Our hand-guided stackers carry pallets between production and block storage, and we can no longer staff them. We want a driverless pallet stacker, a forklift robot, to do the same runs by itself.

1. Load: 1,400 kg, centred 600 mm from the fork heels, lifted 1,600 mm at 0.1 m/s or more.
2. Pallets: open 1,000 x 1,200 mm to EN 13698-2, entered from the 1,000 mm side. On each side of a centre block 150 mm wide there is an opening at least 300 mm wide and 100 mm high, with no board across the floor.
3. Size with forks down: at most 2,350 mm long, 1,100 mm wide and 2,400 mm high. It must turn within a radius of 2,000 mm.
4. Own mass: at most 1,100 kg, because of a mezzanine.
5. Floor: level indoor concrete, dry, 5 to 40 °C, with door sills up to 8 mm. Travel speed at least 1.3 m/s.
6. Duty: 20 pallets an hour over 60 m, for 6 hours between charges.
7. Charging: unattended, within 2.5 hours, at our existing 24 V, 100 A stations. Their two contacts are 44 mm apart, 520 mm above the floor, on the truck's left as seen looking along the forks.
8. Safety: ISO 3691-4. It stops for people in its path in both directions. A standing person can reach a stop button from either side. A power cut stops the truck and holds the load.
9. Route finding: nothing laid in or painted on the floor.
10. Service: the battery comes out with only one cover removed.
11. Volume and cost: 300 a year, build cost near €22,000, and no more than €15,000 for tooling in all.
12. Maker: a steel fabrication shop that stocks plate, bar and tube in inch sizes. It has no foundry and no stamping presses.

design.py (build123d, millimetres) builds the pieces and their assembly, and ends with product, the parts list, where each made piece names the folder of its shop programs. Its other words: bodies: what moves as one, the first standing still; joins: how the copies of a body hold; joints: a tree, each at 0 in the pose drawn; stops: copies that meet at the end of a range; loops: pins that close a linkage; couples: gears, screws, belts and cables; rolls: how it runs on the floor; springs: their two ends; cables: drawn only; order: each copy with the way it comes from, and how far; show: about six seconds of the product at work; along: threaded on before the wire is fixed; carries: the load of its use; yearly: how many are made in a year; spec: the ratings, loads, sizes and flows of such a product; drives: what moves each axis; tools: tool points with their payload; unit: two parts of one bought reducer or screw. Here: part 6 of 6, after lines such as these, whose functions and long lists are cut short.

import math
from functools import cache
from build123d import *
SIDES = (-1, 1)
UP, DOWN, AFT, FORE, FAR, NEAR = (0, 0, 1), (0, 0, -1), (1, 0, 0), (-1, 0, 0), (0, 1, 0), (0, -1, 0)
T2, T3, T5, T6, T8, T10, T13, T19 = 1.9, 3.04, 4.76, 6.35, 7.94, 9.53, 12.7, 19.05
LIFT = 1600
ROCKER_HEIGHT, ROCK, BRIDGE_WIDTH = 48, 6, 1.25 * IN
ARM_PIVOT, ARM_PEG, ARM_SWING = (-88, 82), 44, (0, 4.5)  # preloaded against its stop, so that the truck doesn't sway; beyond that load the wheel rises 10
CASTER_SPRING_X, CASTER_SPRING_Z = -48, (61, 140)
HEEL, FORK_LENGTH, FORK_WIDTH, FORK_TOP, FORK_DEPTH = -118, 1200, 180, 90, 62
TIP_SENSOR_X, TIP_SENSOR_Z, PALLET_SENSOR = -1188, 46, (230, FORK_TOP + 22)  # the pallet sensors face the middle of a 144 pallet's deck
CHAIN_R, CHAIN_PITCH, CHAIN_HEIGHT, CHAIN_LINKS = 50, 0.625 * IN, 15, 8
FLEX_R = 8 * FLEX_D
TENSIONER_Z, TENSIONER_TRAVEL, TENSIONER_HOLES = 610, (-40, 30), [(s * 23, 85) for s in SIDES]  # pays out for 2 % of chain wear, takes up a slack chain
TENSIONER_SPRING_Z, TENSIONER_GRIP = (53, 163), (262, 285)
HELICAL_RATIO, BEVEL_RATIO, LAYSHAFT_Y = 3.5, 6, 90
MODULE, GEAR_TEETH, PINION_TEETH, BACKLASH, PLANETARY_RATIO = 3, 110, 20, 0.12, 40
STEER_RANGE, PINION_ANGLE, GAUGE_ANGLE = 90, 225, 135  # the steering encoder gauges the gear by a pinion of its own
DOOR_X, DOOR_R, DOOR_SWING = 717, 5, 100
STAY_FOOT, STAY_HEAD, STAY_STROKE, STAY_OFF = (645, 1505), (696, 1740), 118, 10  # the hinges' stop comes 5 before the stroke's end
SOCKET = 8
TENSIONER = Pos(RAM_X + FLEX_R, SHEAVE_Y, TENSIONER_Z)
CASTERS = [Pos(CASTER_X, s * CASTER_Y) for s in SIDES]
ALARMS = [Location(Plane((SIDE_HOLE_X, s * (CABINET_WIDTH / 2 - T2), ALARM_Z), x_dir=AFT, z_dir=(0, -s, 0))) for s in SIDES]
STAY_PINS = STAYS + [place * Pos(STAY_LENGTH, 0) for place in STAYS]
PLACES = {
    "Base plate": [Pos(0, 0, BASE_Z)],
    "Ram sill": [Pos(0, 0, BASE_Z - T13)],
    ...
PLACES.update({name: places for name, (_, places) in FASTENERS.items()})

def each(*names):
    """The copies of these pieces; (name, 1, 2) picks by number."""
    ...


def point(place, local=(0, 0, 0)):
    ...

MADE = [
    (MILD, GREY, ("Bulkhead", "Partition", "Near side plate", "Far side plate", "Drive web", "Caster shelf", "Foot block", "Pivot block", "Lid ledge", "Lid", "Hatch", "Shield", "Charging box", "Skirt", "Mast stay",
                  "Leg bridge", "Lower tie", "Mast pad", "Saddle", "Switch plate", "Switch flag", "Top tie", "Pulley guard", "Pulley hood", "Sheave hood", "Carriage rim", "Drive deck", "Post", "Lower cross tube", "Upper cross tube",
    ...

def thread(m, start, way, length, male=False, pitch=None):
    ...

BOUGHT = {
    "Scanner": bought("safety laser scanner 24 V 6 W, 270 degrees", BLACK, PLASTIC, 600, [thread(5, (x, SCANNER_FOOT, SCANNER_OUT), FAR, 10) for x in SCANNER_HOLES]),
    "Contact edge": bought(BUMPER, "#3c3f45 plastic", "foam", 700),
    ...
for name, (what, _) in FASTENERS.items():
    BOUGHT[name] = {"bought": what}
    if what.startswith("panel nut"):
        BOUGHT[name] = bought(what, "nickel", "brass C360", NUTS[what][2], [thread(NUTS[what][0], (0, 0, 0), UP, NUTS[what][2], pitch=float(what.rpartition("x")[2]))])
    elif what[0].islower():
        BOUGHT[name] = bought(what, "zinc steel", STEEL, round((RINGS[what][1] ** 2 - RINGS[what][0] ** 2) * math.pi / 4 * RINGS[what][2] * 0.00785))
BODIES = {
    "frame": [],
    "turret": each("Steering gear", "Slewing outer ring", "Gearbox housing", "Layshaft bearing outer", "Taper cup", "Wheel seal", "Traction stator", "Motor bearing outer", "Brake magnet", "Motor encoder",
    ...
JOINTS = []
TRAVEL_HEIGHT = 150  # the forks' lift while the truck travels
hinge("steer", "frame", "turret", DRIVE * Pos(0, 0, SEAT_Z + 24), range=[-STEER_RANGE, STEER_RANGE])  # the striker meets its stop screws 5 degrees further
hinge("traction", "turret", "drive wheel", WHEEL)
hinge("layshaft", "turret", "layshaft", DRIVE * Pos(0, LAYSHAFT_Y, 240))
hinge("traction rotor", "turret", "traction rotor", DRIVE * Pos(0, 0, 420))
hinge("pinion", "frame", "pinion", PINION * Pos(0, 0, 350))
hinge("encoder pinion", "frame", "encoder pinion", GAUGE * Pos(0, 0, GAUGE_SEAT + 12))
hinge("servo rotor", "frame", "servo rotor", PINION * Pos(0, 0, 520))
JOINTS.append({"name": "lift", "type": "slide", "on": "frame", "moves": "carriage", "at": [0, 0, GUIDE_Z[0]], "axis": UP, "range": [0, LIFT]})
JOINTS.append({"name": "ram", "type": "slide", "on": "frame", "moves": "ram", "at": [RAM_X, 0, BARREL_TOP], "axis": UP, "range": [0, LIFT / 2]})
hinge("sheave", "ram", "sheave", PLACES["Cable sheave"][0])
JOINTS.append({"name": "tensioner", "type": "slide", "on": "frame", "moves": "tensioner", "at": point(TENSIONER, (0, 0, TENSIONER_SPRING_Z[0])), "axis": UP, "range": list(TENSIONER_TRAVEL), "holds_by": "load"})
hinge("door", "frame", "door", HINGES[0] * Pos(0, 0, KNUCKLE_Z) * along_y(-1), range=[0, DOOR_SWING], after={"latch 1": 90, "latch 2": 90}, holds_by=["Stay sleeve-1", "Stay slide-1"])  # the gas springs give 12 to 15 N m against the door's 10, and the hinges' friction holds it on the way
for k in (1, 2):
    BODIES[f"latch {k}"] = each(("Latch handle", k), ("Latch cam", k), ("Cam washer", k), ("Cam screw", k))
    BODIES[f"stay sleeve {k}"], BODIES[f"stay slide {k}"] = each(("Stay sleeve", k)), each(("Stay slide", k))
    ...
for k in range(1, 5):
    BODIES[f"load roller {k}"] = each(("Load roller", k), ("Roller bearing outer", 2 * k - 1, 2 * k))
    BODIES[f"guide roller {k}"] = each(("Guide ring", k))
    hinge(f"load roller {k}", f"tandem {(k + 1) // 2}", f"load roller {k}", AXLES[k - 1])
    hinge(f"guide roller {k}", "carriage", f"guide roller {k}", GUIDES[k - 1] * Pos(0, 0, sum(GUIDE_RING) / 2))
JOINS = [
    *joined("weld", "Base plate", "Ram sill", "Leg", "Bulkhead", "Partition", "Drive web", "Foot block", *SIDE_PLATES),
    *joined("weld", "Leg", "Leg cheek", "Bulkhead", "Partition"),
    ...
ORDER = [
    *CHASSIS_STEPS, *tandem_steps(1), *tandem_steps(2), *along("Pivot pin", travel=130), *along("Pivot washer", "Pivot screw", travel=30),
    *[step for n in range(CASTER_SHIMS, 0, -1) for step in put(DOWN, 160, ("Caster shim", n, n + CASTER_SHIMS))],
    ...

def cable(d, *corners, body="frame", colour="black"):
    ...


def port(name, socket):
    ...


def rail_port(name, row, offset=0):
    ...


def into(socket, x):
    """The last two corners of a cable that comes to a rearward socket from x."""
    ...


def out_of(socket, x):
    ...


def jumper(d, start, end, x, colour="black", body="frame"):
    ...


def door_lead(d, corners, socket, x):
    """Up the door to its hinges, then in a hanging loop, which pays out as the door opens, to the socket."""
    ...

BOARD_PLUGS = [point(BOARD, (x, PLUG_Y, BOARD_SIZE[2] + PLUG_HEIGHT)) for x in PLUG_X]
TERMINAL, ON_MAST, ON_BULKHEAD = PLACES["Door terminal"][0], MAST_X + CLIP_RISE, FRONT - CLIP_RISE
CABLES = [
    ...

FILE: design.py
    *[jumper(5, rail_port("Terminal strip", 0, y), socket, 634) for y, socket in ((0, rail_port("Safety controller", 0, -25)), (12, rail_port("Ethernet switch", -1)), (24, port("Computer", "CAN")))],
    door_lead(6, out_of(point(PLACES["Screen"][0], (-60, 0, 34.5 + SOCKET)), 645), port("Computer", "screen"), 620),
    door_lead(8, [point(TERMINAL, (20, 15 + SOCKET, 11))], rail_port("IO module", 0), 650),
    *[jumper(4, plug, socket, 622) for plug, socket in zip(BOARD_PLUGS, (rail_port("Terminal strip", -1, -15), rail_port("Safety controller", -1), rail_port("IO module", -1)))],
    *[jumper(2, point(place, (3 * s, 0, -36)), point(TERMINAL, (12 * k - 36 + 3 * s, 0, 30)), 670 - k, colour, "door")
      for k, place in enumerate(PLACES["Lamp"] + PLACES["Button"]) for s, colour in zip(SIDES, ("red", "black"))],
    *[cable(4, point(place, (0, 0, -36)), point(place, (0, 0, -60)), *into(rail_port("Safety controller", -1, 12 * s), 640)) for s, place in zip(SIDES, PLACES["Stop button"])],
    *[cable(4, point(place, (0, 0, 22)), point(place, (0, 0, 40)), *into(rail_port("IO module", 1, 10), 634)) for place in ALARMS],
]

WHEELS = [["traction", "Drive tyre-1"], *[[f"caster wheel {k}", f"Caster wheel-{k}"] for k in (1, 2)], *[[f"load roller {k}", f"Load roller-{k}"] for k in range(1, 5)]]
PAYLOAD, LOAD_CENTRE = 1400, 600
PIECES = {**{name: {"folder": name.lower().replace(" ", "_"), "material": material, "finish": finish} for material, finish, names in MADE for name in names}, **BOUGHT}
PIECES["Carriage plate"]["threads"] = [thread(12, (s * PALLET_SENSOR[0], PALLET_SENSOR[1], 0), UP, T13, pitch=1) for s in SIDES]


def lifted(height):
    return {"lift": height, **{name: round(math.degrees(height / 2 / r)) for name, r in (("pulley 1", CHAIN_R), ("pulley 2", CHAIN_R), ("sheave", FLEX_R))}}


product = {
    "name": "Driverless pallet stacker",
    "yearly": 300,
    "pieces": PIECES,
    "bodies": BODIES,
    "joins": JOINS,
    "joints": JOINTS,
    "stops": [{"joint": "lift", "at": LIFT, "between": ["Roller bracket-1", "Top tie-1"]}, {"joint": "door", "at": DOOR_SWING, "between": ["Door leaf-1", "Cabinet-1"]},
              *[{"joint": f"tandem {k}", "at": s * ROCK, "between": [f"Rocker-{2 * k}", f"Leg bridge-{k}"]} for k in (1, 2) for s in SIDES],
              *[{"joint": f"caster arm {k}", "at": at, "between": [f"Caster arm-{k}", f"Caster fork-{k}"]} for k in (1, 2) for at in ARM_SWING],
              *[{"joint": "tensioner", "at": at, "between": ["Tensioner rod-1", "Tensioner housing-1"]} for at in TENSIONER_TRAVEL]],
    "springs": [*[{"copy": f"Caster spring-{k}", **{end: [f"{body} {k}", point(CASTERS[k - 1], (CASTER_SPRING_X, 0, z))] for end, body, z in zip(("from", "to"), ("caster arm", "caster"), CASTER_SPRING_Z)}} for k in (1, 2)],
                {"copy": "Tensioner spring-1", **{end: [body, point(TENSIONER, (0, 0, z))] for end, body, z in zip(("from", "to"), ("tensioner", "frame"), TENSIONER_SPRING_Z)}}],
    "loops": [{"between": [f"stay sleeve {k}", "door"], "at": point(STAY_PINS[k + 1], (0, 0, STAY_OFF)), "axis": FAR} for k in (1, 2)],
    "couples": [
        {"follows": "pinion", "drive": "steer", "ratio": -GEAR_TEETH / PINION_TEETH, "between": ["Steering pinion-1", "Steering gear-1"]},
        {"follows": "encoder pinion", "drive": "steer", "ratio": -GEAR_TEETH / PINION_TEETH, "between": ["Encoder pinion-1", "Steering gear-1"]},
        {"follows": "servo rotor", "drive": "pinion", "ratio": PLANETARY_RATIO, "between": ["Planetary input-1", "Planetary output-1"], "unit": True},
        {"follows": "layshaft", "drive": "traction", "ratio": BEVEL_RATIO, "between": ["Layshaft-1", "Wheel shaft-1"], "unit": True},
        {"follows": "traction rotor", "drive": "layshaft", "ratio": -HELICAL_RATIO, "between": ["Input pinion-1", "Layshaft-1"], "unit": True},
        {"follows": "ram", "drive": "lift", "ratio": 0.5, "cable": True},  # it is the ram that drives the lift, through the chains
    ],
    "drives": [
        {"joint": "traction", "by": ["Traction stator-1", "Traction rotor-1"], "rated": 110, "peak": 230, "speed": 690, "brake": True},
        {"joint": "steer", "by": ["Servo stator-1", "Servo rotor-1"], "rated": 200, "peak": 400, "speed": 80},
        {"joint": "lift", "by": ["Cylinder barrel-1", "Cylinder rod-1"], "rated": 16000, "peak": 18000, "speed": 115, "brake": True},
    ],
    "tools": [{"on": "Fork-1", "at": [HEEL - LOAD_CENTRE, 0, FORK_TOP], "payload_kg": PAYLOAD}],  # the load centre lies between both forks
    "carries": [{"on": each("Fork"), "newtons": round(PAYLOAD * 9.81)}],
    "rolls": {"along": FORE, "wheels": WHEELS, "driven_by": "traction"},
    "cables": CABLES,
    "order": ORDER,
    "show": [
        {"move": {"traction": -270}, "seconds": 1.2},
        {"move": lifted(LIFT), "seconds": 2},
        {"move": lifted(TRAVEL_HEIGHT), "seconds": 1.4},
        {"move": {"traction": 0}, "seconds": 1.2},
        {"move": {"steer": STEER_RANGE}, "seconds": 0.8},
        {"move": {"steer": 0, **lifted(0)}, "seconds": 0.8},
    ],
    "spec": {"grams": 850000, "volts": 24, "run_hours": 6},
}
